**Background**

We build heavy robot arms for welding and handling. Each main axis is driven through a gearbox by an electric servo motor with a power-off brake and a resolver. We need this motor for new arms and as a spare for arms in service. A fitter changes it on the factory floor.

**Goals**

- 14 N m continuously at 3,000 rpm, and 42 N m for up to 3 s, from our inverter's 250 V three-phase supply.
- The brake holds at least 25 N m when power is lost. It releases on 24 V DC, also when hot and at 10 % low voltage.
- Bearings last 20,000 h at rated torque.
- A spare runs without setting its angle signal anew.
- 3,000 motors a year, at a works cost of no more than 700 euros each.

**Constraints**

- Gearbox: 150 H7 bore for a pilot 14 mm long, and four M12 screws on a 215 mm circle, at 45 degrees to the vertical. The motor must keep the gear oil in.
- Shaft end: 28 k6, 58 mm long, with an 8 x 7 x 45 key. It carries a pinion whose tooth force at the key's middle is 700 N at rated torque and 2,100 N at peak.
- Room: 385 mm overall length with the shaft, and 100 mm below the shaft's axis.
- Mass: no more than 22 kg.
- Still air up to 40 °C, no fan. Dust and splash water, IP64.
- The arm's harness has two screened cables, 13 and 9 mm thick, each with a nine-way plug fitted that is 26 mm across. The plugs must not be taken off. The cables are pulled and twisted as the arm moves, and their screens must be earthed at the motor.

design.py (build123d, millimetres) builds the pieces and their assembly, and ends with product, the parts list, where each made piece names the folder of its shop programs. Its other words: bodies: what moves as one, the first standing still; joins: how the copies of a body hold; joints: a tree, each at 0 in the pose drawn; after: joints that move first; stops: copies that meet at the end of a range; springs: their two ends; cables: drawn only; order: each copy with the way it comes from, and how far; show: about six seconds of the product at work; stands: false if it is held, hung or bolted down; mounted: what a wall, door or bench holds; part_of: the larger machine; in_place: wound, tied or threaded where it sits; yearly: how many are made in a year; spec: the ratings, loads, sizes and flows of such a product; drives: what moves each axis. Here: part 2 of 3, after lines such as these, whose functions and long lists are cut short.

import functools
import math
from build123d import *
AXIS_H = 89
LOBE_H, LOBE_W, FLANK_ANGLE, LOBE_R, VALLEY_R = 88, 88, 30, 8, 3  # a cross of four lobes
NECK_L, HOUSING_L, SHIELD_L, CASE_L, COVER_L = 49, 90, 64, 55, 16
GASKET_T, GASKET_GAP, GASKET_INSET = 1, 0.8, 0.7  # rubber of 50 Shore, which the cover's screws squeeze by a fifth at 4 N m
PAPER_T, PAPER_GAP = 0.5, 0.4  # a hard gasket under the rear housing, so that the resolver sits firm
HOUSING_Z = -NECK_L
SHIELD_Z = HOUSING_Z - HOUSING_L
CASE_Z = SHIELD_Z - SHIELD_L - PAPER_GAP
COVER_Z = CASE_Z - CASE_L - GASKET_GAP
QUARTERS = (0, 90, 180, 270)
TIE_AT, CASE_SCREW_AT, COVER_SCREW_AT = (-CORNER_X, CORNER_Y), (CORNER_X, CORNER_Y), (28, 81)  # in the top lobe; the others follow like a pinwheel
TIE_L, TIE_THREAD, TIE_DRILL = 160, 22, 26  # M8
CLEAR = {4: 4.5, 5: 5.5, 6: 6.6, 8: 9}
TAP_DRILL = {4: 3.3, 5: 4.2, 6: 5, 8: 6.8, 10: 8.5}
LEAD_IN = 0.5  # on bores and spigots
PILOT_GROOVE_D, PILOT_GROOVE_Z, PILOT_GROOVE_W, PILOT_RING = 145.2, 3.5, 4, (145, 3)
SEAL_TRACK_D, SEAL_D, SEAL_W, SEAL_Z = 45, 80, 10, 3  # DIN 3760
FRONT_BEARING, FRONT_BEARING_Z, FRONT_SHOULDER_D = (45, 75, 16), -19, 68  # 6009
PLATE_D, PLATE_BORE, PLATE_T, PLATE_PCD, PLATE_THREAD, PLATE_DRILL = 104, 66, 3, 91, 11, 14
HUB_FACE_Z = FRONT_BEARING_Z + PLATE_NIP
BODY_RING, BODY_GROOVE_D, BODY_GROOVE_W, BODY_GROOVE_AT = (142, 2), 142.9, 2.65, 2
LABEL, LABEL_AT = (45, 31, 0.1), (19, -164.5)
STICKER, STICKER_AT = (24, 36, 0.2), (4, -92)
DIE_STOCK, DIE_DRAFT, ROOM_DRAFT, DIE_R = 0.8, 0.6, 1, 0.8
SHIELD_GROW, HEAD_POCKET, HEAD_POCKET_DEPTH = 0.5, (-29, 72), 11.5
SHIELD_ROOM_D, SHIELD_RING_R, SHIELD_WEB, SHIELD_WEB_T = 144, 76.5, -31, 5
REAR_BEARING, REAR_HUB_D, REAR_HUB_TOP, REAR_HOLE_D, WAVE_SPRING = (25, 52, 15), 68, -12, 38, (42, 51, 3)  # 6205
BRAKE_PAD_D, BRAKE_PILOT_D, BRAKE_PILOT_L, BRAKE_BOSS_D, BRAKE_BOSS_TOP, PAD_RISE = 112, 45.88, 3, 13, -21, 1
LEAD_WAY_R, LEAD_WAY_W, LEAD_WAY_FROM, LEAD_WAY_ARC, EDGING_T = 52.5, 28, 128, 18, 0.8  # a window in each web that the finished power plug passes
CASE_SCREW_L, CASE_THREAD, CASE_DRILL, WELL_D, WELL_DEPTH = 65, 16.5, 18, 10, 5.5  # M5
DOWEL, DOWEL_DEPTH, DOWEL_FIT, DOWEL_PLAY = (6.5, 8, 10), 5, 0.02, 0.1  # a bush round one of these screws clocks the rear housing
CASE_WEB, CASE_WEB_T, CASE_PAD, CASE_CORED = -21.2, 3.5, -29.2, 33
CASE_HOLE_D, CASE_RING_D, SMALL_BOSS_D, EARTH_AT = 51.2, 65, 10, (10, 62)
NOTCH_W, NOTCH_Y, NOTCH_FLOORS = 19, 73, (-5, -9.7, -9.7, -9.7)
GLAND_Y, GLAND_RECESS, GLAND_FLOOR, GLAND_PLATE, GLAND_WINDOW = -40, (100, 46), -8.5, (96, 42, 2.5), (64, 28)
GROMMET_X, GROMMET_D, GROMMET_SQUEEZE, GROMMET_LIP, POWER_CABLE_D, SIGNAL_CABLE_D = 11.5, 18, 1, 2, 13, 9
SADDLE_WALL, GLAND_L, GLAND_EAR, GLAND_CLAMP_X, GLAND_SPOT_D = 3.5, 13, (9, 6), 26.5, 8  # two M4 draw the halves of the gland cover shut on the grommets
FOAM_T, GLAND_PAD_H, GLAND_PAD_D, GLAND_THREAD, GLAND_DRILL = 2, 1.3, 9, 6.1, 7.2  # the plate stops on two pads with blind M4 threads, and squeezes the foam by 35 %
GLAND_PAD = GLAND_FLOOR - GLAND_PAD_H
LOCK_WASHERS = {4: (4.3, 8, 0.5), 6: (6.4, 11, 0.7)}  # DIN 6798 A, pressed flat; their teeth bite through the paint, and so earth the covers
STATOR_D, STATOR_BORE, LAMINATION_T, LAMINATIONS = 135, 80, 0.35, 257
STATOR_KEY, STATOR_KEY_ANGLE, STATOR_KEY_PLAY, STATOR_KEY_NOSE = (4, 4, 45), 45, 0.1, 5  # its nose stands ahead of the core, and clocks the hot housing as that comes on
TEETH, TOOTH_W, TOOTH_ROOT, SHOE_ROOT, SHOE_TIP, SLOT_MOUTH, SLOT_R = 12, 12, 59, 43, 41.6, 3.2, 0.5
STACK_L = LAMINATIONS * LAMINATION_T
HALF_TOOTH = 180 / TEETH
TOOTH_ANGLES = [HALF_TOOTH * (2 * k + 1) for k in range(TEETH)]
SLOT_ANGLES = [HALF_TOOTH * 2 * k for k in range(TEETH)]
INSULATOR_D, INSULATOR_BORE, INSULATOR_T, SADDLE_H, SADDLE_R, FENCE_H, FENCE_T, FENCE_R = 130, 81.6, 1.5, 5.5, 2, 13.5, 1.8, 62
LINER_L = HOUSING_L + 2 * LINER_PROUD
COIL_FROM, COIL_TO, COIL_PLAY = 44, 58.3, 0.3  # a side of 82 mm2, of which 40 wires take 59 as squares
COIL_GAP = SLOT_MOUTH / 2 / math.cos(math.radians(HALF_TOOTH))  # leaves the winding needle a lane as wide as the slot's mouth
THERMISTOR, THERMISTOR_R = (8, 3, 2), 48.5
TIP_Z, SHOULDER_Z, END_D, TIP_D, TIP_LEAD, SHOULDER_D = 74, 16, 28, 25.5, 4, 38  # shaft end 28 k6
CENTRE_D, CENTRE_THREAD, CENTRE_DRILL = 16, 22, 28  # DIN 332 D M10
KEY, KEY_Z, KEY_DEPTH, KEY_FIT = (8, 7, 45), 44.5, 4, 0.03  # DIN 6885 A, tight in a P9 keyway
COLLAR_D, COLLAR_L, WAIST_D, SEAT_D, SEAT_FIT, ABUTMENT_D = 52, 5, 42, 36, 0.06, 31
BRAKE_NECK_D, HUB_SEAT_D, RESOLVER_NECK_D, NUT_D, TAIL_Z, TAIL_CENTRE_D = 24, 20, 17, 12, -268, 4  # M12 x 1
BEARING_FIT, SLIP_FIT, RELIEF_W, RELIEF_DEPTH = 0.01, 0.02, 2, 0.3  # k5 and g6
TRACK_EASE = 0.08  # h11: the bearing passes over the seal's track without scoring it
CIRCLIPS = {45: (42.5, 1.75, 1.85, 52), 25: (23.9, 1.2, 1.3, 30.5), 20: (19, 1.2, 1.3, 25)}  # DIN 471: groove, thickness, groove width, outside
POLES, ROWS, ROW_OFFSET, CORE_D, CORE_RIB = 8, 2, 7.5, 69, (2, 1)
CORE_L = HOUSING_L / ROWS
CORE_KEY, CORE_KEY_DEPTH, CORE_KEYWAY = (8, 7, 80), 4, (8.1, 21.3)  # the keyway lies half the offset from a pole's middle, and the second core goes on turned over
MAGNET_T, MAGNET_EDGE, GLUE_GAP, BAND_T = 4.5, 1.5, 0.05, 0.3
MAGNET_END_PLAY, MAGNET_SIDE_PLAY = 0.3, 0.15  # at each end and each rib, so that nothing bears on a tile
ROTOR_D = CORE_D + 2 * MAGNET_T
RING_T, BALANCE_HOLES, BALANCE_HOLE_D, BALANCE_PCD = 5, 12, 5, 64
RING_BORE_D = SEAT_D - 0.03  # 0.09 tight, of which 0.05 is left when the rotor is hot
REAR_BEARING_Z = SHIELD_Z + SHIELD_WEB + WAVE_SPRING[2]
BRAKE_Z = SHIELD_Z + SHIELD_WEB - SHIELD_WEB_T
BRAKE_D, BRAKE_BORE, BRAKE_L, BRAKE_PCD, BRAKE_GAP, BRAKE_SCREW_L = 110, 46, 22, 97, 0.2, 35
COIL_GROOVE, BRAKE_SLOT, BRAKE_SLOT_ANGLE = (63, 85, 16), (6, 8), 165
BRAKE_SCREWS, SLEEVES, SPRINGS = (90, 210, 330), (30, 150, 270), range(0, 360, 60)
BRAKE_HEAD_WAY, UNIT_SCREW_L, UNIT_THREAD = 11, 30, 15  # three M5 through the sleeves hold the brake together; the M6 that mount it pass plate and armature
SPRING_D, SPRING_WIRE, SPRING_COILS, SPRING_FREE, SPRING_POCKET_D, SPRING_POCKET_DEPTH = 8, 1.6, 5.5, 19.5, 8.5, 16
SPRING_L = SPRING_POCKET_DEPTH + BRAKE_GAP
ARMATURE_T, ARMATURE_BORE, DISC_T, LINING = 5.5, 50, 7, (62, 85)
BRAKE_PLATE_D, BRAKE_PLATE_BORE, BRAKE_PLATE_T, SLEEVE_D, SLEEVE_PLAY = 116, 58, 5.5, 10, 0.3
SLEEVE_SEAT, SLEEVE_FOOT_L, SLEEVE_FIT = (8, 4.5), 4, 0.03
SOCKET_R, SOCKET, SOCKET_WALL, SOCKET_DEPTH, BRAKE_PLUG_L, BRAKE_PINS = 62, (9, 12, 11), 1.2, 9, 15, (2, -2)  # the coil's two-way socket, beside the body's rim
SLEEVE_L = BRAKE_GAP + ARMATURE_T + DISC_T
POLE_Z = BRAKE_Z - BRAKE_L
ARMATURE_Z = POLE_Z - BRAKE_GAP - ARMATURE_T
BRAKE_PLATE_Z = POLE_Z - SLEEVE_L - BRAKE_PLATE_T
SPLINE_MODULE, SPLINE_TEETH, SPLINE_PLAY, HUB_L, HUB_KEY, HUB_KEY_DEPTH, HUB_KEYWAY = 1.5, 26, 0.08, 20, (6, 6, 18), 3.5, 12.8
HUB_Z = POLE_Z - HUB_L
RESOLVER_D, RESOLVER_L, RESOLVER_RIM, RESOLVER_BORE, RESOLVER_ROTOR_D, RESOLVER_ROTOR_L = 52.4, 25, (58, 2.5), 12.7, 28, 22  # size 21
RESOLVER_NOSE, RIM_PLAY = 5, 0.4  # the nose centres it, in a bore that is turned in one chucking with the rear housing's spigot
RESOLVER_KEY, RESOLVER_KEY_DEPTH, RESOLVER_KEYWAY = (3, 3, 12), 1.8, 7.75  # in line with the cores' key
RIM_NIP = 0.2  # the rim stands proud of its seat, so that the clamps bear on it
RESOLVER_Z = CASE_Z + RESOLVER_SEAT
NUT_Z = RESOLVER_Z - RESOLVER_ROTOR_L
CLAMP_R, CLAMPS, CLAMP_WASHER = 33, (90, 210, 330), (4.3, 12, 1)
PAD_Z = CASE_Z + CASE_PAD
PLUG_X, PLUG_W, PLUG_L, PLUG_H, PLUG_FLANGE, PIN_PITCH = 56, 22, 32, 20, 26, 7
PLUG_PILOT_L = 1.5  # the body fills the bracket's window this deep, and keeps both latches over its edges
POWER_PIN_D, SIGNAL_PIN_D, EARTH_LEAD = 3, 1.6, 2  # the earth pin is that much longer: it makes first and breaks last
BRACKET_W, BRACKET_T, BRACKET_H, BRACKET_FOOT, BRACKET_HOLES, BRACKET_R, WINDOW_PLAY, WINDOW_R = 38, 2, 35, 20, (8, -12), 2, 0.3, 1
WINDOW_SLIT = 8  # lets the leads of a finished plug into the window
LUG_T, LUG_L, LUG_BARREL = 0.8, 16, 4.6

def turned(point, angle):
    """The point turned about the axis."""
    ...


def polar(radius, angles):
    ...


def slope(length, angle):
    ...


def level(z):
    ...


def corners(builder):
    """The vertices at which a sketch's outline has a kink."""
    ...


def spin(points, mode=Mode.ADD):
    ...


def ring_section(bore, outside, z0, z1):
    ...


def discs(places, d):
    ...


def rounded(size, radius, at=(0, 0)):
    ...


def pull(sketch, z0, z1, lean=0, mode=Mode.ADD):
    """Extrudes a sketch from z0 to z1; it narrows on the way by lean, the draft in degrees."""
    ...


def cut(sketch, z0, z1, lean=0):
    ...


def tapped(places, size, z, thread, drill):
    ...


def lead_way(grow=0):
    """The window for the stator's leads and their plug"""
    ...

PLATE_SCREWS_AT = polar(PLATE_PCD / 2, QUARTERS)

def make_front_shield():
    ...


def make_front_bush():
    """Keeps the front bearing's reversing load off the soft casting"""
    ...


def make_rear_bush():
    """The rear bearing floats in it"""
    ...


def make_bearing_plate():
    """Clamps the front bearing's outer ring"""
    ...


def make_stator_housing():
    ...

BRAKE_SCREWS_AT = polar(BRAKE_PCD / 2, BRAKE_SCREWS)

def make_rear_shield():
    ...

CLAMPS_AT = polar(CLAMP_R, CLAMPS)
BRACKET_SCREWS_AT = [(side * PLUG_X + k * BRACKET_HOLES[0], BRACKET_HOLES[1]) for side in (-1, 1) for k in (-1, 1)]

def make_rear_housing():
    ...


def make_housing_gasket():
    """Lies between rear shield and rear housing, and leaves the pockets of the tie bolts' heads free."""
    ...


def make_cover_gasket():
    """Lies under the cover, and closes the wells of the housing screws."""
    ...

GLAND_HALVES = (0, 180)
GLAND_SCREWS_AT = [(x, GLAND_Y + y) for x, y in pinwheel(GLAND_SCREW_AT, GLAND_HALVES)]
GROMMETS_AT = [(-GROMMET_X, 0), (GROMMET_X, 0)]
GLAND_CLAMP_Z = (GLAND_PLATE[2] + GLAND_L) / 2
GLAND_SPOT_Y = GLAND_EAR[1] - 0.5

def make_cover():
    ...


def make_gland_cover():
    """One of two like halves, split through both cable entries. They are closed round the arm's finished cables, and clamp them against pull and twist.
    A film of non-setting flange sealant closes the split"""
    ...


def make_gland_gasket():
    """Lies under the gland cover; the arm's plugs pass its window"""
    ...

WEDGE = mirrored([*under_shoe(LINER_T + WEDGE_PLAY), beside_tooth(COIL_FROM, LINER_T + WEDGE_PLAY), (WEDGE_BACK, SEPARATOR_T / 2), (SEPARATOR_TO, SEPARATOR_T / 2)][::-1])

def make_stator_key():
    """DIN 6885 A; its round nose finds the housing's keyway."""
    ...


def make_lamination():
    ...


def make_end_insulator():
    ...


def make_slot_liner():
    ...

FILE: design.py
def make_slot_wedge():
    """A T: its head shuts the slot between the liner's lips and the coils, and its web fills the needle's lane."""
    with BuildPart() as p:
        with BuildSketch():
            Polygon(*WEDGE, align=None)
        extrude(amount=LINER_L, dir=(0, 0, 1))
    return p.part


def coil_build(along):
    """How thick the coil lies at a place along its tooth."""
    return slope(along, HALF_TOOTH) - COIL_GAP - TOOTH_W / 2 - COIL_PLAY


def make_coil():
    wide, long, corner = TOOTH_W + 2 * COIL_PLAY, STACK_L + 2 * SADDLE_H, SADDLE_R + COIL_PLAY
    with BuildPart() as p:
        for x in (COIL_FROM, COIL_TO):
            with BuildSketch(Plane.YZ.offset(x)):
                RectangleRounded(wide + 2 * coil_build(x), long + 2 * coil_build(x), corner + coil_build(x))
        loft(ruled=True)
        with BuildSketch(Plane.YZ):
            RectangleRounded(wide, long, corner)
        extrude(amount=STATOR_D, mode=Mode.SUBTRACT)
    return p.part


def make_thermistor():
    with BuildPart() as p:
        pull(rounded(THERMISTOR, 1.2), 0, -THERMISTOR[2])
    return p.part


# ---------------------------------------------------------------- rotor
COLLAR_Z = FRONT_BEARING_Z - COLLAR_L
SEAT_Z = HOUSING_Z + RING_T
SEAT_END = SHIELD_Z - RING_T
ABUTMENT_Z = REAR_BEARING_Z + REAR_BEARING[2]
FRONT_CLIP_Z = FRONT_BEARING_Z + FRONT_BEARING[2]
HUB_KEY_Z = HUB_Z + HUB_L / 2
# The faces that are ground: diameter, from, to
JOURNALS = [(END_D + BEARING_FIT, SHOULDER_Z, TIP_Z - TIP_LEAD), (SEAL_TRACK_D - TRACK_EASE, FRONT_CLIP_Z + CIRCLIPS[45][2], SHOULDER_Z - 3),
            (FRONT_BEARING[0] + BEARING_FIT, FRONT_BEARING_Z, FRONT_CLIP_Z), (SEAT_D + SEAT_FIT, SEAT_END, SEAT_Z),
            (REAR_BEARING[0] + BEARING_FIT, REAR_BEARING_Z - 4, ABUTMENT_Z), (HUB_SEAT_D - SLIP_FIT, HUB_Z - 4, POLE_Z), (RESOLVER_BORE - SLIP_FIT, NUT_Z + 3, RESOLVER_Z)]
# Reliefs and circlip grooves: diameter, from, width
FRONT_GROOVES = [(END_D - 2 * RELIEF_DEPTH, SHOULDER_Z, RELIEF_W), (CIRCLIPS[45][0], FRONT_CLIP_Z, CIRCLIPS[45][2]), (SEAL_TRACK_D - 2 * RELIEF_DEPTH, FRONT_BEARING_Z, RELIEF_W)]
REAR_GROOVES = [*[(round(d, 1) - 2 * RELIEF_DEPTH, z - RELIEF_W, RELIEF_W) for d, _, z in JOURNALS[3:]],
                (CIRCLIPS[25][0], REAR_BEARING_Z - CIRCLIPS[25][2], CIRCLIPS[25][2]), (CIRCLIPS[20][0], HUB_Z - CIRCLIPS[20][2], CIRCLIPS[20][2]), (NUT_D - 1.6, NUT_Z + 0.5, RELIEF_W)]


def shaft_profiles(stock=0):
    """The shaft from the drive end to the collar, and from the tail to the collar; stock is left on the journals' diameters."""
    end, track, bearing, seat, rear, hub, resolver = [(d + stock, a, b) for d, a, b in JOURNALS]
    front = [(TIP_D, TIP_Z), (end[0], end[2]), (end[0], SHOULDER_Z), (SHOULDER_D, SHOULDER_Z), (SHOULDER_D, SHOULDER_Z - 1), (SEAL_TRACK_D - 2, SHOULDER_Z - 1),
             (track[0], track[2]), (track[0], track[1]), (bearing[0], bearing[2]), (bearing[0], bearing[1]),
             (COLLAR_D - 1, bearing[1]), (COLLAR_D, bearing[1] - 0.5), (COLLAR_D, COLLAR_Z + 0.5)]
    tail = [(NUT_D - 1.6, TAIL_Z), (NUT_D, TAIL_Z + 0.8), (NUT_D, resolver[1] - 0.5)]
    for (d, a, b), shoulder, up_to in ((resolver, RESOLVER_NECK_D, hub[1] - 1), (hub, BRAKE_NECK_D, rear[1] - 1), (rear, ABUTMENT_D, seat[1] - 2)):
        tail += [(d, a), (d, b), (shoulder, b), (shoulder, up_to)]
        tail += {RESOLVER_NECK_D: [(HUB_SEAT_D - 1, up_to)], ABUTMENT_D: [(SEAT_D - 1, up_to)]}.get(shoulder, [])
    return front, [*tail, (seat[0], seat[1]), (seat[0], seat[2]), (WAIST_D, seat[2]), (WAIST_D, COLLAR_Z - 3), (WAIST_D + 6, COLLAR_Z), (COLLAR_D - 1, COLLAR_Z), front[-1]]


def key_outline(key, tight=0):
    with BuildSketch() as s:
        SlotOverall(key[2], key[0] - tight, rotation=90)
    return s.sketch


def on_shaft(z, height):
    """The plane on top of the shaft, at a station and a height over the axis."""
    return Plane((0, height, z), (-1, 0, 0), (0, 1, 0))


# Key, station and floor
KEY_SEATS = [(KEY, KEY_Z, END_D / 2 - KEY_DEPTH), (CORE_KEY, HOUSING_Z - CORE_L, SEAT_D / 2 - CORE_KEY_DEPTH), (HUB_KEY, HUB_KEY_Z, HUB_SEAT_D / 2 - HUB_KEY_DEPTH),
             (RESOLVER_KEY, RESOLVER_Z - RESOLVER_ROTOR_L / 2, RESOLVER_BORE / 2 - RESOLVER_KEY_DEPTH)]


def make_shaft():
    front, tail = shaft_profiles()
    with BuildPart() as p:
        spin([(0, TIP_Z), *front, *tail[-2::-1], (0, TAIL_Z)])
        for d, z, width in FRONT_GROOVES + REAR_GROOVES:
            spin(ring_section(d, COLLAR_D, z, z + width), Mode.SUBTRACT)
        tapped([(0, 0)], 10, TIP_Z, -CENTRE_THREAD, -CENTRE_DRILL)
        spin([(0, TIP_Z), (CENTRE_D, TIP_Z), (0, TIP_Z - slope(CENTRE_D / 2, 60))], Mode.SUBTRACT)
        spin([(0, TAIL_Z), (TAIL_CENTRE_D, TAIL_Z), (0, TAIL_Z + slope(TAIL_CENTRE_D / 2, 60))], Mode.SUBTRACT)
        for key, z, floor in KEY_SEATS:
            extrude(on_shaft(z, floor) * key_outline(key, KEY_FIT), key[1], mode=Mode.SUBTRACT)
    return p.part


def make_key(key):
    with BuildPart() as p:
        extrude(key_outline(key), key[1])
        chamfer(p.edges().group_by(Axis.Z)[-1], 0.4 if key[0] > 4 else 0.2)
    return p.part


def core_outline():
    with BuildSketch() as s:
        Circle(CORE_D / 2)
        with PolarLocations(CORE_D / 2, POLES, 180 / POLES):
            Rectangle(2 * CORE_RIB[1], CORE_RIB[0])
    return s.sketch


def core_keyway():
    wide, reach = CORE_KEYWAY
    return Rot(0, 0, ROW_OFFSET / 2) * rounded((wide, wide), 0.6, (0, reach - wide / 2))


CORE_BORE = [(SEAT_D + 2 * LEAD_IN, CORE_L), (SEAT_D, CORE_L - LEAD_IN), (SEAT_D, LEAD_IN), (SEAT_D + 2 * LEAD_IN, 0)]


def make_rotor_core():
    """Carries one row of magnets between its ribs"""
    with BuildPart() as p:
        extrude(core_outline(), CORE_L)
        spin([(0, CORE_L), *CORE_BORE, (0, 0)], Mode.SUBTRACT)
        cut(core_keyway(), 0, CORE_L)
    return p.part


def make_magnet():
    """A loaf-shaped tile, a third as thick at its edges as in its middle"""
    seat = CORE_D / 2 + GLUE_GAP
    half = 180 / POLES - math.degrees(math.asin((CORE_RIB[0] / 2 + MAGNET_SIDE_PLAY) / seat))
    inner, outer = polar(seat, (-half, 0, half)), polar(seat + MAGNET_EDGE, (-half, half))
    with BuildPart() as p:
        with BuildSketch():
            with BuildLine():
                ThreePointArc(*inner)
                ThreePointArc(outer[0], (ROTOR_D / 2, 0), outer[1])
                Line(inner[0], outer[0])
                Line(inner[2], outer[1])
            make_face()
        extrude(amount=CORE_L - 2 * MAGNET_END_PLAY, dir=(0, 0, 1))
    return p.part


RING_BORE = [(SEAT_D + 2 * LEAD_IN, RING_T), (RING_BORE_D, RING_T - LEAD_IN), (RING_BORE_D, 0)]
RING_RIM = [(ROTOR_D - 1, RING_T), (ROTOR_D - 2 * GLUE_GAP, RING_T - 0.5), (ROTOR_D - 2 * GLUE_GAP, 0)]
BALANCE_AT = polar(BALANCE_PCD / 2, range(0, 360, 360 // BALANCE_HOLES))


def make_balance_ring():
    """Its holes take the balancing putty"""
    with BuildPart() as p:
        spin([*RING_RIM, *RING_BORE[::-1]])
        cut(discs(BALANCE_AT, BALANCE_HOLE_D), 0, RING_T)
    return p.part


def make_ring(bore, outside, long):
    with BuildPart() as p:
        spin(ring_section(bore, outside, 0, long))
    return p.part


# ---------------------------------------------------------------- brake
SPRINGS_AT, SLEEVES_AT = polar(BRAKE_PCD / 2, SPRINGS), polar(BRAKE_PCD / 2, SLEEVES)
BRAKE_RIM = [(BRAKE_D - 1, 0), (BRAKE_D, -0.5), (BRAKE_D, 0.5 - BRAKE_L), (BRAKE_D - 1, -BRAKE_L)]
BRAKE_HOLE = [(BRAKE_BORE + 2 * LEAD_IN, 0), (BRAKE_BORE, -LEAD_IN), (BRAKE_BORE, -BRAKE_L)]


def make_brake_body():
    with BuildPart() as p:
        spin([*BRAKE_RIM, *BRAKE_HOLE[::-1]])
        spin(ring_section(*COIL_GROOVE[:2], -BRAKE_L, COIL_GROOVE[2] - BRAKE_L), Mode.SUBTRACT)
        cut(discs(SPRINGS_AT, SPRING_POCKET_D), -BRAKE_L, SPRING_POCKET_DEPTH - BRAKE_L)
        cut(discs(BRAKE_SCREWS_AT, CLEAR[6]), 0, -BRAKE_L)
        cut(discs(SLEEVES_AT, TAP_DRILL[5]), 0, -BRAKE_L)
        cut(discs(SLEEVES_AT, 5), -BRAKE_L, UNIT_THREAD - BRAKE_L)
        cut(discs(SLEEVES_AT, SLEEVE_SEAT[0]), -BRAKE_L, SLEEVE_SEAT[1] - BRAKE_L)
        with BuildSketch(level(-BRAKE_L)):
            with PolarLocations(BRAKE_PCD / 2, 1, BRAKE_SLOT_ANGLE):
                Rectangle(BRAKE_D - COIL_GROOVE[1] - 6 + 2 * BRAKE_SLOT[0], BRAKE_SLOT[0])
        extrude(amount=BRAKE_SLOT[1], mode=Mode.SUBTRACT)
    return p.part


def make_brake_armature():
    with BuildPart() as p:
        with BuildSketch() as s:
            Circle(BRAKE_D / 2)
            Circle(ARMATURE_BORE / 2, mode=Mode.SUBTRACT)
            for angles, wide in ((SLEEVES, SLEEVE_D + SLEEVE_PLAY), (BRAKE_SCREWS, BRAKE_HEAD_WAY)):
                with PolarLocations(BRAKE_PCD / 2 + SLEEVE_D / 2, len(angles), angles[0]):
                    SlotCenterToCenter(SLEEVE_D, wide, mode=Mode.SUBTRACT)
            fillet(corners(s), 1)
        extrude(amount=ARMATURE_T)
    return p.part


def make_brake_plate():
    with BuildPart() as p:
        with BuildSketch():
            Circle(BRAKE_PLATE_D / 2)
            Circle(BRAKE_PLATE_BORE / 2, mode=Mode.SUBTRACT)
            add([discs(SLEEVES_AT, CLEAR[5] + 0.3), discs(BRAKE_SCREWS_AT, BRAKE_HEAD_WAY)], mode=Mode.SUBTRACT)
        extrude(amount=BRAKE_PLATE_T)
    return p.part


SLEEVE_FOOT_D = SLEEVE_SEAT[0] + SLEEVE_FIT
SLEEVE_RIM = [(SLEEVE_FOOT_D - 0.6, -SLEEVE_FOOT_L), (SLEEVE_FOOT_D, LEAD_IN - SLEEVE_FOOT_L), (SLEEVE_FOOT_D, 0), (SLEEVE_D, 0), (SLEEVE_D, SLEEVE_L)]


def make_brake_sleeve():
    """Its foot is pressed into the pole face. It guides the armature, takes its torque and sets the air gap."""
    with BuildPart() as p:
        spin([(CLEAR[5], -SLEEVE_FOOT_L), *SLEEVE_RIM, (CLEAR[5], SLEEVE_L)])
    return p.part


SOCKET_ROOM = [v - 2 * SOCKET_WALL for v in SOCKET[:2]]
SOCKET_FOOT_R, LATCH_Z = BRAKE_PCD / 2, 2


def make_brake_socket():
    """Its foot is potted into the body's slot with the coil's leads; the mouth looks toward -z, and a window takes the plug's latch."""
    with BuildPart() as p:
        pull(rounded(SOCKET, 1, (SOCKET_R, 0)), 0, SOCKET[2])
        pull(rounded((SOCKET_R - SOCKET_FOOT_R, BRAKE_SLOT[0] - 2 * GLUE_GAP), 0.5, ((SOCKET_R + SOCKET_FOOT_R) / 2, 0)), LATCH_Z, BRAKE_SLOT[1])
        cut(rounded(SOCKET_ROOM, 0.5, (SOCKET_R, 0)), 0, SOCKET_DEPTH)
        cut(rounded((SOCKET[0], 5), 0.5, (SOCKET_R + SOCKET[0] / 2, 0)), LATCH_Z, LATCH_Z + 3)
    return p.part


def make_brake_plug():
    """Hangs on two leads from the power plug; the latch on its outer side also keys it."""
    size, back = [v - 0.1 for v in SOCKET_ROOM], SOCKET_DEPTH - BRAKE_PLUG_L
    side = SOCKET_R + size[0] / 2
    with BuildPart() as p:
        pull(rounded(size, 0.5, (SOCKET_R, 0)), back, SOCKET_DEPTH)
        with BuildSketch(Plane.XZ):
            Polygon((side - 1.5, back), (side - 0.7, back), (side - 0.7, SOCKET_DEPTH - 1), (side - 1.5, SOCKET_DEPTH - 1), align=None)
        extrude(amount=size[1], both=True, mode=Mode.SUBTRACT)
        with BuildSketch(Plane.XZ):
            Polygon((side, LATCH_Z + 0.05), (side + 0.45, LATCH_Z + 0.05), (side, LATCH_Z + 2.5), align=None)
        extrude(amount=2, both=True)
    return p.part


@functools.cache
def spline_outline(play=0):
    """Involute teeth of 20 degrees, the first on +x, widened all round by play."""
    pitch = SPLINE_MODULE * SPLINE_TEETH / 2
    base, root, tip = pitch * math.cos(math.radians(20)), pitch - 1.25 * SPLINE_MODULE + 3 * play, pitch + SPLINE_MODULE + 3 * play
    involute = lambda r: math.tan(math.acos(base / r)) - math.acos(base / r)
    half = lambda r: 90 / SPLINE_TEETH + math.degrees(involute(pitch) - involute(r) + play / base)
    with BuildSketch() as s:
        with BuildLine():
            for k in range(SPLINE_TEETH):
                at = lambda r, angle: turned((r, 0), 360 * k / SPLINE_TEETH + angle)
                for side in (-1, 1):
                    Line(at(root, side * half(base)), at(base, side * half(base)))
                    ThreePointArc(*[at(r, side * half(r)) for r in (base, pitch, tip)])
                ThreePointArc(*[at(tip, side * half(tip)) for side in (-1, 0, 1)])
                ThreePointArc(*[at(root, a) for a in (half(base), 180 / SPLINE_TEETH, 360 / SPLINE_TEETH - half(base))])
        make_face()
    return s.sketch


HUB_BORE = [(HUB_SEAT_D + 2 * LEAD_IN, HUB_L), (HUB_SEAT_D, HUB_L - LEAD_IN), (HUB_SEAT_D, 0)]


def make_brake_hub():
    with BuildPart() as p:
        extrude(spline_outline(), HUB_L, dir=(0, 0, 1))
        spin([(0, HUB_L), *HUB_BORE, (0, 0)], Mode.SUBTRACT)
        Box(HUB_KEYWAY, HUB_KEY[0], HUB_L, align=(Align.MIN, Align.CENTER, Align.MIN), mode=Mode.SUBTRACT)
    return p.part


def make_friction_disc():
    with BuildPart() as p:
        spin([(0, 1), (LINING[0], 1), (LINING[0], 0), (LINING[1], 0), (LINING[1], DISC_T), (LINING[0], DISC_T), (LINING[0], DISC_T - 1), (0, DISC_T - 1)])
        cut(spline_outline(SPLINE_PLAY), 0, DISC_T)
    return p.part


# ---------------------------------------------------------------- resolver, plugs and earth
def make_resolver_stator():
    """The notch in its back takes the tool that turns it to the electrical zero."""
    rim_d, rim_t = RESOLVER_RIM
    with BuildPart() as p:
        spin([(RESOLVER_ROTOR_D + 0.6, 0), (RESOLVER_D - 5, 0), (RESOLVER_D - 5, RESOLVER_NOSE), (RESOLVER_D - 2 * LEAD_IN, RESOLVER_NOSE), (RESOLVER_D, RESOLVER_NOSE - LEAD_IN), (RESOLVER_D, 0),
              (rim_d - 1, 0), (rim_d, -0.5), (rim_d, -rim_t), (RESOLVER_D, -rim_t), (RESOLVER_D, -RESOLVER_L),
              (RESOLVER_D - 5, -RESOLVER_L), (RESOLVER_D - 5, -RESOLVER_ROTOR_L), (RESOLVER_ROTOR_D + 0.6, -RESOLVER_ROTOR_L)])
        cut(rounded((3, 10), 0.5, (0, RESOLVER_D / 2)), -RESOLVER_L, 2 - RESOLVER_L)
    return p.part


def make_resolver_rotor():
    with BuildPart() as p:
        spin(ring_section(RESOLVER_BORE, RESOLVER_ROTOR_D, 0, RESOLVER_ROTOR_L))
        Box(RESOLVER_KEY[0], RESOLVER_KEYWAY, RESOLVER_ROTOR_L, align=(Align.CENTER, Align.MIN, Align.MIN), mode=Mode.SUBTRACT)
    return p.part


def plug_window(height):
    """The window for a plug, at a height of the bracket's upright, and the slit from there to its top."""
    with BuildSketch() as s:
        add(rounded([PLUG_W + WINDOW_PLAY] * 2, WINDOW_R, (0, height)))
        with Locations((0, height)):
            Rectangle(WINDOW_SLIT, BRACKET_H, align=(Align.CENTER, Align.MIN))
    return s.sketch


def make_plug_bracket():
    """Its foot lies on z = 0, and the plug goes through its upright along y."""
    with BuildPart() as p:
        with BuildSketch(Plane.YZ) as s:
            Polygon((-BRACKET_FOOT, 0), (BRACKET_T, 0), (BRACKET_T, BRACKET_H), (0, BRACKET_H), (0, BRACKET_T), (-BRACKET_FOOT, BRACKET_T), align=None)
            fillet(s.vertices().sort_by_distance((0, BRACKET_T, 0))[0], BRACKET_T)
            fillet(s.vertices().sort_by_distance((BRACKET_T, 0, 0))[0], 2 * BRACKET_T)
        extrude(amount=BRACKET_W / 2, both=True)
        fillet([*p.edges().filter_by(Axis.Z).group_by(Axis.Y)[0], *p.edges().filter_by(Axis.Y).group_by(Axis.Z)[-1]], BRACKET_R)
        cut(discs([(k * BRACKET_HOLES[0], BRACKET_HOLES[1]) for k in (-1, 1)], CLEAR[4]), 0, BRACKET_T)
        extrude(Plane.XZ * plug_window(PLUG_H), BRACKET_T, both=True, mode=Mode.SUBTRACT)
    return p.part


def make_plug(key, pin_d, earth_lead=0):
    """Nine pins in a shroud, mouth toward -z; its key, to the left or right, keeps power off the signal plug.
    The panel lies between its flange and two latches, and the arm's plug hooks behind the catches beside the mouth."""
    half, mouth, root = PLUG_W / 2, -PLUG_L / 2, PLUG_L / 2 - 3
    with BuildPart() as p:
        pull(rounded((PLUG_W, PLUG_W), 1), mouth, PLUG_L / 2)
        pull(rounded((PLUG_FLANGE, PLUG_W), 1), 0, -2)
        cut(rounded((PLUG_W - 2, PLUG_W - 2), 0.5), mouth, -3)
        pull(rounded((1.5, 2), 0.3, (key * PIN_PITCH / 2, half - 1.5)), mouth, -3)
        pins = [(i * PIN_PITCH, k * PIN_PITCH) for i in (-1, 0, 1) for k in (-1, 0, 1)]
        pull(discs(pins, pin_d), -3, mouth + 4)
        pull(discs([(0, PIN_PITCH)], pin_d), -3, mouth + 4 - earth_lead)
        cut(discs(pins, 4), PLUG_L / 2, PLUG_L / 2 - 1)
        for side in (-1, 1):
            with BuildSketch(Plane.XZ):
                Polygon(*[(side * x, z) for x, z in ((half - 1.9, PLUG_PILOT_L), (half + 1, PLUG_PILOT_L), (half + 1, BRACKET_T + 0.1), (half - 1, BRACKET_T + 0.1), (half - 1, root), (half - 1.9, root))], align=None)
            extrude(amount=half, both=True, mode=Mode.SUBTRACT)
            for step, ramp, high in ((BRACKET_T + 0.1, BRACKET_T + 4, 0.7), (mouth + 7, mouth + 3, 1.2)):
                with BuildSketch(Plane.XZ):
                    Polygon((side * half, step), (side * (half + high), step), (side * half, ramp), align=None)
                extrude(amount=4, both=True)
    return p.part


def make_earth_lug():
    """A ring terminal with its barrel toward -x."""
    with BuildPart() as p:
        with BuildSketch():
            Circle(4.5)
            Rectangle(LUG_L / 2, 3, align=(Align.MAX, Align.CENTER))
            Circle(CLAMP_WASHER[0] / 2, mode=Mode.SUBTRACT)
        extrude(amount=LUG_T)
        with BuildSketch(Plane.YZ.offset(-LUG_L)):
            with Locations((0, LUG_BARREL / 2)):
                Circle(LUG_BARREL / 2)
        extrude(amount=LUG_L / 2 + 1)
    return p.part


def make_grommet(cable_d):
    """A spool that the gland cover squeezes onto the cable's jacket and bared screen. A skin blanks it until the cable is laid in."""
    waist, rim, lip = GROMMET_D + GROMMET_SQUEEZE, GROMMET_D + 2 * GROMMET_LIP, GROMMET_LIP
    with BuildPart() as p:
        spin([(0, -lip), (rim, -lip, 0.8), (rim, 0), (waist, 0), (waist, GLAND_L), (rim, GLAND_L), (rim, GLAND_L + lip, 0.8), (cable_d - 0.5, GLAND_L + lip), (cable_d - 0.5, 1 - lip), (0, 1 - lip)])
    return p.part


def make_lead_grommet(web):
    """A channel of rubber that lines the edge of the leads' window."""
    with BuildPart() as p:
        pull(lead_way(-0.15), 0, -web)
        for z in (0, -web - EDGING_T):
            pull(lead_way(EDGING_T), z, z + EDGING_T)
        cut(lead_way(-EDGING_T - 0.15), EDGING_T, -web - EDGING_T)
    return p.part


# ---------------------------------------------------------------- standard parts
def make_cap_screw(d, long):
    """ISO 4762."""
    head, key = {4: (7, 3), 5: (8.5, 4), 6: (10, 5), 8: (13, 6)}[d]
    with BuildPart() as p:
        spin([(0, -long), (d - 1.2, -long), (d, 0.6 - long), (d, 0), (head, 0), (head, 0.9 * d), (head - 0.17 * d, d), (0, d)])
        with BuildSketch(level(d)):
            RegularPolygon(key / 2, 6, major_radius=False)
        extrude(amount=-0.55 * d, mode=Mode.SUBTRACT)
    return p.part


def make_pan_screw(d, long):
    """ISO 7045."""
    head, high = {4: (8, 3.1), 6: (12, 4.6)}[d]
    with BuildPart() as p:
        spin([(0, -long), (d - 1, -long), (d, 0.5 - long), (d, 0), (head, 0), (head, high, 0.55 * high), (0, high)])
        for size in ((d, 0.2 * d), (0.2 * d, d)):
            cut(rounded(size, 0.1), high, 0.4 * high)
    return p.part


def make_button_screw(long):
    """ISO 7380 M6; its low head stays under the cover's bevel."""
    d, head, high = 6, 10.5, 3.3
    with BuildPart() as p:
        with BuildSketch(Plane.XZ):
            with BuildLine():
                Polyline((2.1, high), (0, high), (0, -long), (d / 2 - 0.6, -long), (d / 2, 0.6 - long), (d / 2, 0), (head / 2, 0), (head / 2, 0.5))
                RadiusArc((head / 2, 0.5), (2.1, high), -5.6)
            make_face()
        revolve(axis=Axis.Z)
        with BuildSketch(level(high)):
            RegularPolygon(2, 6, major_radius=False)
        extrude(amount=-2.1, mode=Mode.SUBTRACT)
    return p.part


def make_lock_nut():
    """ISO 10511 M12 x 1, with a nylon insert."""
    flats, body, high = 18, 10.8, 14.4
    with BuildPart() as p:
        with BuildSketch():
            RegularPolygon(flats / 2, 6, major_radius=False)
        extrude(amount=high)
        spin([(NUT_D, 0), (flats, 0), (21, 1.2), (21, body - 1.2), (flats, body), (17, body), (17, high, 1.3), (NUT_D, high)], Mode.INTERSECT)
    return p.part


def make_bearing_ring(bearing, outer):
    """One ring of a sealed deep-groove ball bearing; the outer one carries the seals and the row of balls."""
    bore, outside, wide = bearing
    land, ball = 0.32 * (outside - bore), 0.29 * (outside - bore)
    with BuildPart() as p:
        if outer:
            spin([(bore + land + 0.1, 0.3), (outside - land, 0.3), (outside - land, 0), (outside, 0, 0.6), (outside, wide, 0.6), (outside - land, wide),
                  (outside - land, wide - 0.3), (bore + land + 0.1, wide - 0.3)])
        else:
            spin([(bore, 0, 0.6), (bore + land, 0), (bore + land, wide), (bore, wide, 0.6)])
        with Locations((0, 0, wide / 2)):
            Torus((bore + outside) / 4, ball / 2 + 0.02 * (not outer), mode=Mode.ADD if outer else Mode.SUBTRACT)
    return p.part


def make_circlip(shaft):
    """DIN 471."""
    groove, thick, _, outside = CIRCLIPS[shaft]
    with BuildPart() as p:
        with BuildSketch():
            Circle(outside / 2)
            with Locations((groove / 2 + 2, -2.8), (groove / 2 + 2, 2.8)):
                Circle(2.4)
                Circle(1, mode=Mode.SUBTRACT)
            Circle(groove / 2, mode=Mode.SUBTRACT)
            Rectangle(outside, 1.5, align=(Align.MIN, Align.CENTER), mode=Mode.SUBTRACT)
        extrude(amount=thick)
    return p.part


def make_dowel_bush(bore, outside, long):
    """Ground, with a lead-in at both ends."""
    d = outside + DOWEL_FIT
    with BuildPart() as p:
        spin([(bore, 0), (d - 0.6, 0), (d, 0.8), (d, long - 0.8), (d - 0.6, long), (bore, long)])
    return p.part


def make_o_ring(bore, cord):
    with BuildPart() as p:
        Torus((bore + cord) / 2, cord / 2)
    return p.part


def make_shaft_seal():
    """DIN 3760 AS, with its open side and sprung lip toward the gearbox's oil."""
    d = SEAL_TRACK_D
    with BuildPart() as p:
        spin([(d - 0.2, 0), (SEAL_D - 1, 0), (SEAL_D + 0.25, 1), (SEAL_D + 0.25, SEAL_W - 0.5), (SEAL_D - 1, SEAL_W), (SEAL_D - 4, SEAL_W), (SEAL_D - 5, 2.5, 1), (d + 6, 2.5, 1),
              (d + 6, 5.5), (d + 8, 6), (d + 8, 8.5, 1), (d + 2, 8.5), (d - 0.5, 7), (d + 2.5, 3), (d + 2.5, 1.5), (d - 0.2, 0.6)])
    return p.part

def make_label(size):
    with BuildPart() as p:
        extrude(rounded((size[1], size[0]), 2.5), size[2])
    return p.part


# ---------------------------------------------------------------- places
MOTOR = Location(Plane((0, 0, AXIS_H), (0, 1, 0), (1, 0, 0)))
FLIP = Rot(0, 180, 0)
TIE_Z = SHIELD_Z - SHIELD_L + HEAD_POCKET_DEPTH
STACK_MID = HOUSING_Z - STACK_L / 2
STACK_END = HOUSING_Z - STACK_L
GLAND_Z = COVER_Z + GLAND_PAD - GLAND_PLATE[2]
MAGNET_ROWS = [(HOUSING_Z - (k + 1) * CORE_L, (k - 0.5) * ROW_OFFSET) for k in range(ROWS)]
MAGNETS = [(z + MAGNET_END_PLAY, a + 360 * k / POLES) for z, a in MAGNET_ROWS for k in range(POLES)]
FIRST_COILS = (3, 4, 5)  # one of each phase, by the leads' window; they carry the thermistors
SENSED = [TOOTH_ANGLES[k] for k in FIRST_COILS]


def at(z, xy=(0, 0), turn=0):
    """The place at a station, off the axis by xy, and turned with it about the axis."""
    return MOTOR * Rot(0, 0, turn) * Pos(*xy, z)


def coil_head(radius):
    """The station of the rear coil heads at a radius."""
    return STACK_END - SADDLE_H - coil_build(radius)


if __name__ == "__main__":
    lamination, insulator, liner, wedge, coil, thermistor = make_lamination(), make_end_insulator(), make_slot_liner(), make_slot_wedge(), make_coil(), make_thermistor()
    core, magnet, balance_ring, bracket, gland_cover = make_rotor_core(), make_magnet(), make_balance_ring(), make_plug_bracket(), make_gland_cover()
    sleeve, spring = make_brake_sleeve(), make_ring(SPRING_D - 2 * SPRING_WIRE, SPRING_D, SPRING_L)
    body_ring, washer, unit_screw, gland_clamp_screw = make_o_ring(*BODY_RING), make_ring(*CLAMP_WASHER), make_cap_screw(5, UNIT_SCREW_L), make_cap_screw(4, 12)
    tie_bolt, case_screw, brake_screw, plate_screw = make_cap_screw(8, TIE_L), make_cap_screw(5, CASE_SCREW_L), make_cap_screw(6, BRAKE_SCREW_L), make_cap_screw(5, 12)
    cover_screw, small_screw, cover_lock, small_lock = make_pan_screw(6, 20), make_pan_screw(4, 8), make_ring(*LOCK_WASHERS[6]), make_ring(*LOCK_WASHERS[4])
    gland = at(GLAND_Z, (0, GLAND_Y))
    ring_at = BODY_GROOVE_AT + BODY_GROOVE_W / 2
    label_h = LOBE_H + SHIELD_GROW - slope(SHIELD_Z + DIE_STOCK - LABEL_AT[1], DIE_DRAFT)
    assembly = Compound(children=[
        at(0) * make_front_shield(),  # Front shield-1
        at(HOUSING_Z) * make_stator_housing(),  # Stator housing-1
        at(SHIELD_Z) * make_rear_shield(),  # Rear shield-1
        at(CASE_Z) * make_rear_housing(),  # Rear housing-1
        at(COVER_Z) * make_cover(),  # Cover-1
        at(CASE_Z - (PAPER_T - PAPER_GAP) / 2) * make_housing_gasket(),  # Housing gasket-1
        at(COVER_Z - (GASKET_T - GASKET_GAP) / 2) * make_cover_gasket(),  # Cover gasket-1
        *[at(z) * body_ring for z in (HOUSING_Z + ring_at, SHIELD_Z - ring_at)],  # Body O-ring
        at(PILOT_GROOVE_Z + PILOT_GROOVE_W / 2) * make_o_ring(*PILOT_RING),  # Pilot O-ring-1
        at(SEAL_Z) * make_shaft_seal(),  # Shaft seal-1
        *[at(TIE_Z, TIE_AT, a) * FLIP * tie_bolt for a in QUARTERS],  # Tie bolt
        at(SHIELD_Z - SHIELD_L + DOWEL_DEPTH - DOWEL[2], CASE_SCREW_AT) * make_dowel_bush(*DOWEL),  # Hollow dowel-1
        *[at(CASE_Z - CASE_L + WELL_DEPTH, CASE_SCREW_AT, a) * FLIP * case_screw for a in QUARTERS],  # Housing screw
        *[at(COVER_Z + z, COVER_SCREW_AT, a) * FLIP * cover_lock for a, z in zip(QUARTERS, NOTCH_FLOORS)],  # Cover lock washer
        at(COVER_Z + NOTCH_FLOORS[0] - LOCK_WASHERS[6][2], COVER_SCREW_AT) * FLIP * make_button_screw(16),  # Top cover screw-1
        *[at(COVER_Z + z - LOCK_WASHERS[6][2], COVER_SCREW_AT, a) * FLIP * cover_screw for a, z in zip(QUARTERS[1:], NOTCH_FLOORS[1:])],  # Cover screw
        at(COVER_Z + GLAND_PAD - (FOAM_T - GLAND_PAD_H) / 2, (0, GLAND_Y)) * make_gland_gasket(),  # Gland gasket-1
        *[gland * Rot(0, 0, a) * gland_cover for a in GLAND_HALVES],  # Gland cover
        *[gland * Rot(0, 0, a) * Pos(GLAND_CLAMP_X, GLAND_SPOT_Y, GLAND_CLAMP_Z) * Rot(-90, 0, 0) * gland_clamp_screw for a in GLAND_HALVES],  # Gland clamp screw
        gland * Pos(*GROMMETS_AT[0]) * make_grommet(POWER_CABLE_D),  # Cable grommet-1
        gland * Pos(*GROMMETS_AT[1]) * make_grommet(SIGNAL_CABLE_D),  # Signal grommet-1
        *[at(GLAND_Z, xy) * FLIP * small_lock for xy in GLAND_SCREWS_AT],  # Gland lock washer
        *[at(GLAND_Z - LOCK_WASHERS[4][2], xy) * FLIP * small_screw for xy in GLAND_SCREWS_AT],  # Gland screw
        at(LABEL_AT[1], (LABEL_AT[0], label_h)) * Rot(-90 - DIE_DRAFT, 0, 0) * make_label(LABEL),  # Rating label-1
        at(STICKER_AT[1], (STICKER_AT[0], LOBE_H)) * Rot(-90, 0, 0) * make_label(STICKER),  # Stator label-1
        *[at(HOUSING_Z - (k + 1) * LAMINATION_T) * lamination for k in range(LAMINATIONS)],  # Lamination
        at(0, turn=STATOR_KEY_ANGLE - 90) * on_shaft(HOUSING_Z + STATOR_KEY_NOSE - STATOR_KEY[2] / 2, (STATOR_D - STATOR_KEY[1]) / 2).location * make_stator_key(),  # Stator key-1
        *[place * insulator for place in (at(HOUSING_Z), at(STACK_END) * FLIP)],  # End insulator
        *[at(STACK_MID - LINER_L / 2, turn=a) * liner for a in SLOT_ANGLES],  # Slot liner
        *[at(STACK_MID - LINER_L / 2, turn=a) * wedge for a in SLOT_ANGLES],  # Slot wedge
        *[at(STACK_MID, turn=a) * coil for a in TOOTH_ANGLES],  # Coil
        *[at(coil_head(THERMISTOR_R), (THERMISTOR_R, 0), a) * Rot(0, HALF_TOOTH, 0) * thermistor for a in SENSED],  # Thermistor
        at(0) * make_shaft(),  # Shaft-1
        MOTOR * on_shaft(*KEY_SEATS[0][1:]).location * make_key(KEY),  # Drive key-1
        MOTOR * on_shaft(*KEY_SEATS[1][1:]).location * make_key(CORE_KEY),  # Core key-1
        MOTOR * on_shaft(*KEY_SEATS[2][1:]).location * make_key(HUB_KEY),  # Hub key-1
        MOTOR * on_shaft(*KEY_SEATS[3][1:]).location * make_key(RESOLVER_KEY),  # Resolver key-1
        *[at(HOUSING_Z - CORE_L, turn=a) * over * core for (_, a), over in zip(MAGNET_ROWS, (Location(), FLIP))],  # Rotor core
        *[at(z, turn=a) * magnet for z, a in MAGNETS],  # Magnet
        *[at(z) * balance_ring for z in (HOUSING_Z, SEAT_END)],  # Balance ring
        at(SEAT_END + 1) * make_ring(ROTOR_D, ROTOR_D + 2 * BAND_T, SEAT_Z - SEAT_END - 2),  # Rotor band-1
        at(HUB_FACE_Z) * make_front_bush(),  # Front bush-1
        at(SHIELD_Z + SHIELD_WEB) * make_rear_bush(),  # Rear bush-1
        at(FRONT_BEARING_Z) * make_bearing_ring(FRONT_BEARING, False),  # Front bearing inner ring-1
        at(FRONT_BEARING_Z) * make_bearing_ring(FRONT_BEARING, True),  # Front bearing outer ring-1
        at(FRONT_CLIP_Z) * make_circlip(45),  # Front circlip-1
        at(FRONT_BEARING_Z - PLATE_T) * make_bearing_plate(),  # Bearing plate-1
        *[at(FRONT_BEARING_Z - PLATE_T, xy) * FLIP * plate_screw for xy in PLATE_SCREWS_AT],  # Plate screw
        at(REAR_BEARING_Z) * make_bearing_ring(REAR_BEARING, False),  # Rear bearing inner ring-1
        at(REAR_BEARING_Z) * make_bearing_ring(REAR_BEARING, True),  # Rear bearing outer ring-1
        at(REAR_BEARING_Z) * FLIP * make_circlip(25),  # Rear circlip-1
        at(SHIELD_Z + SHIELD_WEB) * make_ring(*WAVE_SPRING),  # Wave spring-1
        at(SHIELD_Z + SHIELD_WEB) * make_lead_grommet(SHIELD_WEB_T - PAD_RISE),  # Shield grommet-1
        at(CASE_Z + CASE_WEB) * make_lead_grommet(CASE_WEB_T),  # Housing grommet-1
        at(BRAKE_Z) * make_brake_body(),  # Brake body-1
        at(POLE_Z + 1) * make_ring(COIL_GROOVE[0] + 0.4, COIL_GROOVE[1] - 0.4, COIL_GROOVE[2] - 1),  # Brake coil-1
        *[at(POLE_Z - BRAKE_GAP, xy) * spring for xy in SPRINGS_AT],  # Brake spring
        *[at(POLE_Z, xy) * FLIP * sleeve for xy in SLEEVES_AT],  # Brake sleeve
        at(ARMATURE_Z) * make_brake_armature(),  # Brake armature-1
        at(HUB_Z, turn=90) * make_brake_hub(),  # Brake hub-1
        at(HUB_Z) * FLIP * make_circlip(20),  # Hub circlip-1
        at(ARMATURE_Z - DISC_T, turn=90) * make_friction_disc(),  # Friction disc-1
        at(BRAKE_PLATE_Z) * make_brake_plate(),  # Brake plate-1
        *[at(BRAKE_PLATE_Z, xy) * FLIP * unit_screw for xy in SLEEVES_AT],  # Brake plate screw
        *[at(POLE_Z, xy) * FLIP * brake_screw for xy in BRAKE_SCREWS_AT],  # Brake screw
        at(POLE_Z, turn=BRAKE_SLOT_ANGLE) * make_brake_socket(),  # Brake socket-1
        at(POLE_Z, turn=BRAKE_SLOT_ANGLE) * make_brake_plug(),  # Brake plug-1
        at(RESOLVER_Z) * make_resolver_stator(),  # Resolver stator-1
        at(NUT_Z) * make_resolver_rotor(),  # Resolver rotor-1
        at(NUT_Z) * FLIP * make_lock_nut(),  # Resolver nut-1
        *[at(PAD_Z - RIM_NIP, xy) * FLIP * washer for xy in CLAMPS_AT],  # Rim clamp
        *[at(PAD_Z - RIM_NIP - CLAMP_WASHER[2], xy) * FLIP * small_screw for xy in CLAMPS_AT],  # Clamp screw
        *[at(PAD_Z, (x, 0)) * FLIP * bracket for x in (-PLUG_X, PLUG_X)],  # Plug bracket
        *[at(PAD_Z - BRACKET_T, xy) * FLIP * small_screw for xy in BRACKET_SCREWS_AT],  # Bracket screw
        at(PAD_Z - PLUG_H, (-PLUG_X, 0)) * Rot(-90, 0, 0) * make_plug(-1, POWER_PIN_D, EARTH_LEAD),  # Power plug-1
        at(PAD_Z - PLUG_H, (PLUG_X, 0)) * Rot(-90, 0, 0) * make_plug(1, SIGNAL_PIN_D),  # Signal plug-1
        at(PAD_Z, EARTH_AT) * Rot(180, 0, 0) * make_earth_lug(),  # Earth lug-1
        at(PAD_Z - LUG_T, EARTH_AT) * FLIP * small_lock,  # Earth lock washer-1
        at(PAD_Z - LUG_T - LOCK_WASHERS[4][2], EARTH_AT) * FLIP * small_screw,  # Earth screw-1
    ])


# ---------------------------------------------------------------- wiring
BACK, AHEAD, DOWN = (0, 0, -1), (0, 0, 1), (0, -1, 0)
LINK_D, LINK_R, LINK_Z, LINK_STEP, STAR_Z, RISER_R, COIL_TAP = 2.4, 62, STACK_END - FENCE_H - 3, 3.6, STACK_END - FENCE_H - 12, 53, 3  # the coils' own wires in glass sleeving, laced and set in resin
SLEEVING, LEAD_R = "#dcc84c plastic", 61  # the leads pass the brake at this radius
# Each lead lies in a bight before its plug, so that the plug can be drawn back and its leads lifted over the bracket into the slit
BIGHTS = {1: [(-36, 55, 22), (-35, 43, 34)], 2: [(-57, 39, 17)], 3: [(-56, 30, 21)], 4: [(-49, 50, 17), (-49, 41, 26)],
          5: [(-42, 39, 17)], 6: [(-63, 42, 16)], 7: [(-40, 46, 32)], 8: [(-54, 54, 33)]}  # pin of the power plug: x, y and height over the brackets' pads
SIGNAL_BIGHT_AT, SIGNAL_BIGHT_STEP = (40, 38), 6


def world(point):
    return [round(v, 2) for v in (point[2], point[0], point[1] + AXIS_H)]


def spot(radius, angle, z):
    return (*turned((radius, 0), angle), z)


def lead(d, colour, points, ways):
    """A wire through points of the motor's frame; where no way is given for a point, it runs on toward the next."""
    through = []
    for k, point in enumerate(points):
        before, after = Vector(point) - Vector(points[max(k - 1, 0)]), Vector(points[min(k + 1, len(points) - 1)]) - Vector(point)
        way = Vector(ways.get(k) or ways.get(k - len(points)) or sum((v.normalized() for v in (before, after) if v.length), Vector())).normalized()
        through.append(["frame", world(point), [round(v, 3) for v in (way.Z, way.X, way.Y)]])
    return {"d": d, "finish": colour, "through": through}


def cavity(side, pin):
    """Where the wire enters pin 1 to 9 of the power plug (side -1) or the signal plug (side 1)."""
    row, column = divmod(pin - 1, 3)
    return (side * (PLUG_X + (column - 1) * PIN_PITCH), PLUG_L / 2 - 1, PAD_Z - PLUG_H - (row - 1) * PIN_PITCH)


def into_plug(pin):
    """A lead's bight, and its end in the power plug."""
    return [*((x, y, PAD_Z - high) for x, y, high in BIGHTS[pin]), cavity(-1, pin)]


def to_plug(d, colour, start, angles, pin):
    """From its start past the brake, at one angle there and another through the rear housing's web, into the power plug."""
    points = [start, spot(LEAD_R, angles[0], start[2] - 20), spot(LEAD_R, angles[1], CASE_Z + CASE_WEB - CASE_WEB_T), *into_plug(pin)]
    return lead(d, colour, points, {1: BACK, 2: BACK, -1: DOWN})


def at_brake(radius, across, z):
    """A point in line with the brake's socket; z counts from the pole face."""
    return (*turned((radius, across), BRAKE_SLOT_ANGLE), POLE_Z + z)


def coil_start(k):
    return spot(RISER_R, TOOTH_ANGLES[k % TEETH] - COIL_TAP, coil_head(RISER_R))


def coil_end(k):
    return spot(RISER_R, TOOTH_ANGLES[k] + COIL_TAP, coil_head(RISER_R))


def coil_link(k):
    """From the end of a coil over the heads of two others to the start of its phase's next."""
    over = [spot(LINK_R, TOOTH_ANGLES[k] + 3 * HALF_TOOTH + off, LINK_Z - LINK_STEP * (k % 3)) for off in (-24, 0, 27)]
    return lead(LINK_D, SLEEVING, [coil_end(k), *over, coil_start(k + 3)], {})


def star_link(k):
    """Joins the ends of two phases' last coils."""
    return lead(LINK_D, SLEEVING, [coil_end(k), spot(RISER_R - 3, TOOTH_ANGLES[k] + HALF_TOOTH + COIL_TAP, STAR_Z), coil_end(k + 1)], {0: BACK, -1: AHEAD})


def sensor(k, radius=THERMISTOR_R):
    return spot(radius, SENSED[k], coil_head(radius) - THERMISTOR[2])


PHASES = [("black plastic", 5, 147, 141, 1), ("brown plastic", 4, 134, 131, 4), ("grey plastic", 3, 122, 122, 7)]  # U, V, W: first coil, angles, pin
BRAKE_LEADS = [("red plastic", 153, 2), ("blue plastic", 150, 5)]  # plus, minus: angle, pin
RESOLVER_LEADS = [("red plastic", 1), ("white plastic", 2), ("black plastic", 4), ("orange plastic", 5), ("yellow plastic", 7), ("blue plastic", 8)]  # R1, R2, S1, S3, S2, S4


# ---------------------------------------------------------------- the product
def copies(name, count, first=1):
    return [f"{name}-{k}" for k in range(first, first + count)]


def made(folder, material, finish, **more):
    return {"folder": folder, "material": material, "finish": finish, **more}


def bought(name, material, finish, **more):
    return {"bought": name, "material": material, "finish": finish, **more}


def behind(*names, travel=60):
    return {"put": list(names), "from": [-1, 0, 0], "travel": travel}


def ahead(*names, travel=60):
    return {"put": list(names), "from": [1, 0, 0], "travel": travel}


def above(*names, travel=15):
    return {"put": list(names), "from": [0, 0, 1], "travel": travel}


def inward(name, angle, travel=15):
    """Toward the axis, from an angle about it."""
    return {"put": [name], "from": [0, *(round(v, 4) for v in turned((1, 0), angle))], "travel": travel}


ORANGE = "#ee7508 paint"
STACK = copies("Lamination", LAMINATIONS)
SHAFT_KEYS = ["Drive key-1", "Core key-1", "Hub key-1", "Resolver key-1"]
RESOLVER = "brushless resolver, size 21, with pilot, clamping rim and keyway, single speed, 7 V 10 kHz, ratio 0.5"
PLUG = "9-way panel plug with latches, pitch 7, 600 V, for 150 C"
HOT_RUNNING = "seals and grease for 150 C"
GROMMET = "slit EMC cable grommet 18 of conductive rubber, with blanking skin, for a screened cable of"
SHAFT_THREAD = {"male": True, "d": NUT_D, "pitch": 1, "from": [0, 0, TAIL_Z], "to": [0, 0, NUT_Z + 0.5]}

product = {
    "name": "Main-axis servo motor of an industrial robot, with brake and resolver",
    "yearly": 3000,
    "part_of": "industrial robot arm",
    "stands": False,
    "mounted": ["Front shield-1"],
    "pieces": {
        "Front shield": made("front_shield", "aluminium A356", ORANGE, inside="aluminium"),
        "Stator housing": made("stator_housing", "aluminium 6063-T6", ORANGE),
        "Rear shield": made("rear_shield", "aluminium A380", ORANGE),
        "Rear housing": made("rear_housing", "aluminium A380", ORANGE),
        "Cover": made("cover", "aluminium A380", ORANGE),
        "Gland cover": made("gland_cover", "aluminium A380", ORANGE),
        "Housing gasket": made("housing_gasket", "card", "#40342c plastic"),  # oil-proof gasket paper of fibres bound with nitrile rubber
        "Cover gasket": made("cover_gasket", "rubber NBR", "black rubber"),
        "Gland gasket": made("gland_gasket", "foam", "black rubber"),  # closed-cell EPDM sponge
        "Lamination": made("lamination", "electrical steel M270-35A", "steel"),
        "End insulator": made("end_insulator", "PPS-GF40", "black plastic"),
        "Slot liner": made("slot_liner", "PET", "white plastic", flexible=True),
        "Slot wedge": made("slot_wedge", "phenolic laminate", "brown plastic"),
        "Shaft": made("shaft", "alloy steel 42CrMo4", "steel", threads=[SHAFT_THREAD]),
        "Rotor core": made("rotor_core", "sintered steel", "steel"),  # iron with copper and carbon, yield 380
        "Balance ring": made("balance_ring", "aluminium 6061-T6", "aluminium"),
        "Front bush": made("front_bush", "steel C45", "steel"),
        "Rear bush": made("rear_bush", "steel C45", "steel"),
        "Bearing plate": made("bearing_plate", "mild steel S235", "zinc steel"),
        "Brake body": made("brake_body", "free-cutting steel 11SMnPb30", "zinc steel"),
        "Brake armature": made("brake_armature", "mild steel S235", "steel"),
        "Brake plate": made("brake_plate", "mild steel S235", "steel"),
        "Brake sleeve": made("brake_sleeve", "free-cutting steel 11SMnPb30", "steel"),
        "Brake spring": made("brake_spring", "spring steel", "steel"),
        "Brake hub": made("brake_hub", "steel C45", "steel"),
        "Plug bracket": made("plug_bracket", "galvanised steel DX51D", "zinc steel"),
        "Coil": bought("coil of enamelled copper wire, 20 turns of 2 x 1.12, class H, 17.5 A, 55 A peak", "copper", "copper", grams=87),
        "Thermistor": bought("PTC thermistor 150 C, DIN 44081", "ceramic", "blue plastic", grams=0.3),
        "Magnet": bought("magnet tile NdFeB N38UH, 44.4 x 25.3 x 4.5, nickel plated", "neodymium", "nickel", grams=31),
        "Rotor band": bought("glass tape 0.08 in epoxy, wound in three layers", "glass fibre", "#c8c090 plastic", grams=13),
        "Brake coil": bought("potted solenoid coil for the brake's magnet, 24 V DC 30 W", "copper", "copper", grams=230),
        "Friction disc": bought("brake friction disc 85 x 7, ground within 0.02, splined 26 x 1.5", "friction composite", "#4a4038 plastic", grams=55),
        "Resolver stator": bought(RESOLVER, "steel", "aluminium", grams=190),
        "Resolver rotor": bought(RESOLVER, "steel", "steel", grams=75),
        "Front bearing inner ring": bought(f"ball bearing 6009-2RS C3, 45 x 75 x 16, {HOT_RUNNING}", "bearing steel 100Cr6", "steel", grams=85),
        "Front bearing outer ring": bought(f"ball bearing 6009-2RS C3, 45 x 75 x 16, {HOT_RUNNING}", "bearing steel 100Cr6", "steel", grams=160),
        "Rear bearing inner ring": bought(f"ball bearing 6205-2RS C3, 25 x 52 x 15, {HOT_RUNNING}", "bearing steel 100Cr6", "steel", grams=42),
        "Rear bearing outer ring": bought(f"ball bearing 6205-2RS C3, 25 x 52 x 15, {HOT_RUNNING}", "bearing steel 100Cr6", "steel", grams=86),
        "Wave spring": bought("wave spring for bearing preload, 51 x 42, free height 5, 250 N at 3", "spring steel", "blackened steel", grams=5),
        "Front circlip": bought("circlip DIN 471 45 x 1.75", "spring steel", "blackened steel", flexible=True),
        "Rear circlip": bought("circlip DIN 471 25 x 1.2", "spring steel", "blackened steel", flexible=True),
        "Hub circlip": bought("circlip DIN 471 20 x 1.2", "spring steel", "blackened steel", flexible=True),
        "Drive key": bought("parallel key DIN 6885 A 8 x 7 x 45", "steel C45", "blackened steel"),
        "Hub key": bought("parallel key DIN 6885 A 6 x 6 x 18", "steel C45", "blackened steel"),
        "Core key": bought("parallel key DIN 6885 A 8 x 7 x 80", "steel C45", "blackened steel"),
        "Resolver key": bought("parallel key DIN 6885 A 3 x 3 x 12", "steel C45", "blackened steel"),
        "Stator key": bought("parallel key DIN 6885 A 4 x 4 x 45", "steel C45", "blackened steel"),
        "Shaft seal": bought("shaft seal DIN 3760 AS 45 x 80 x 10, FKM", "rubber FKM", "black rubber", grams=45),
        "Pilot O-ring": bought("ORING 145x3", "rubber NBR", "black rubber"),
        "Body O-ring": bought("ORING 142x2", "rubber FKM", "black rubber"),
        "Cable grommet": bought(f"{GROMMET} {POWER_CABLE_D}", "silicone", "black rubber"),
        "Signal grommet": bought(f"{GROMMET} {SIGNAL_CABLE_D}", "silicone", "black rubber"),
        "Shield grommet": bought("edge grommet strip for a wall of 4, cut to 120", "silicone", "black rubber"),
        "Housing grommet": bought("edge grommet strip for a wall of 3.5, cut to 120", "silicone", "black rubber"),
        "Power plug": bought(f"{PLUG}, key A, silver plated, leading earth pin, 35 A a pin steadily", "PPSU", "black plastic", grams=26),
        "Signal plug": bought(f"{PLUG}, key B, gold plated, 5 A a pin", "PPSU", "black plastic", grams=18),
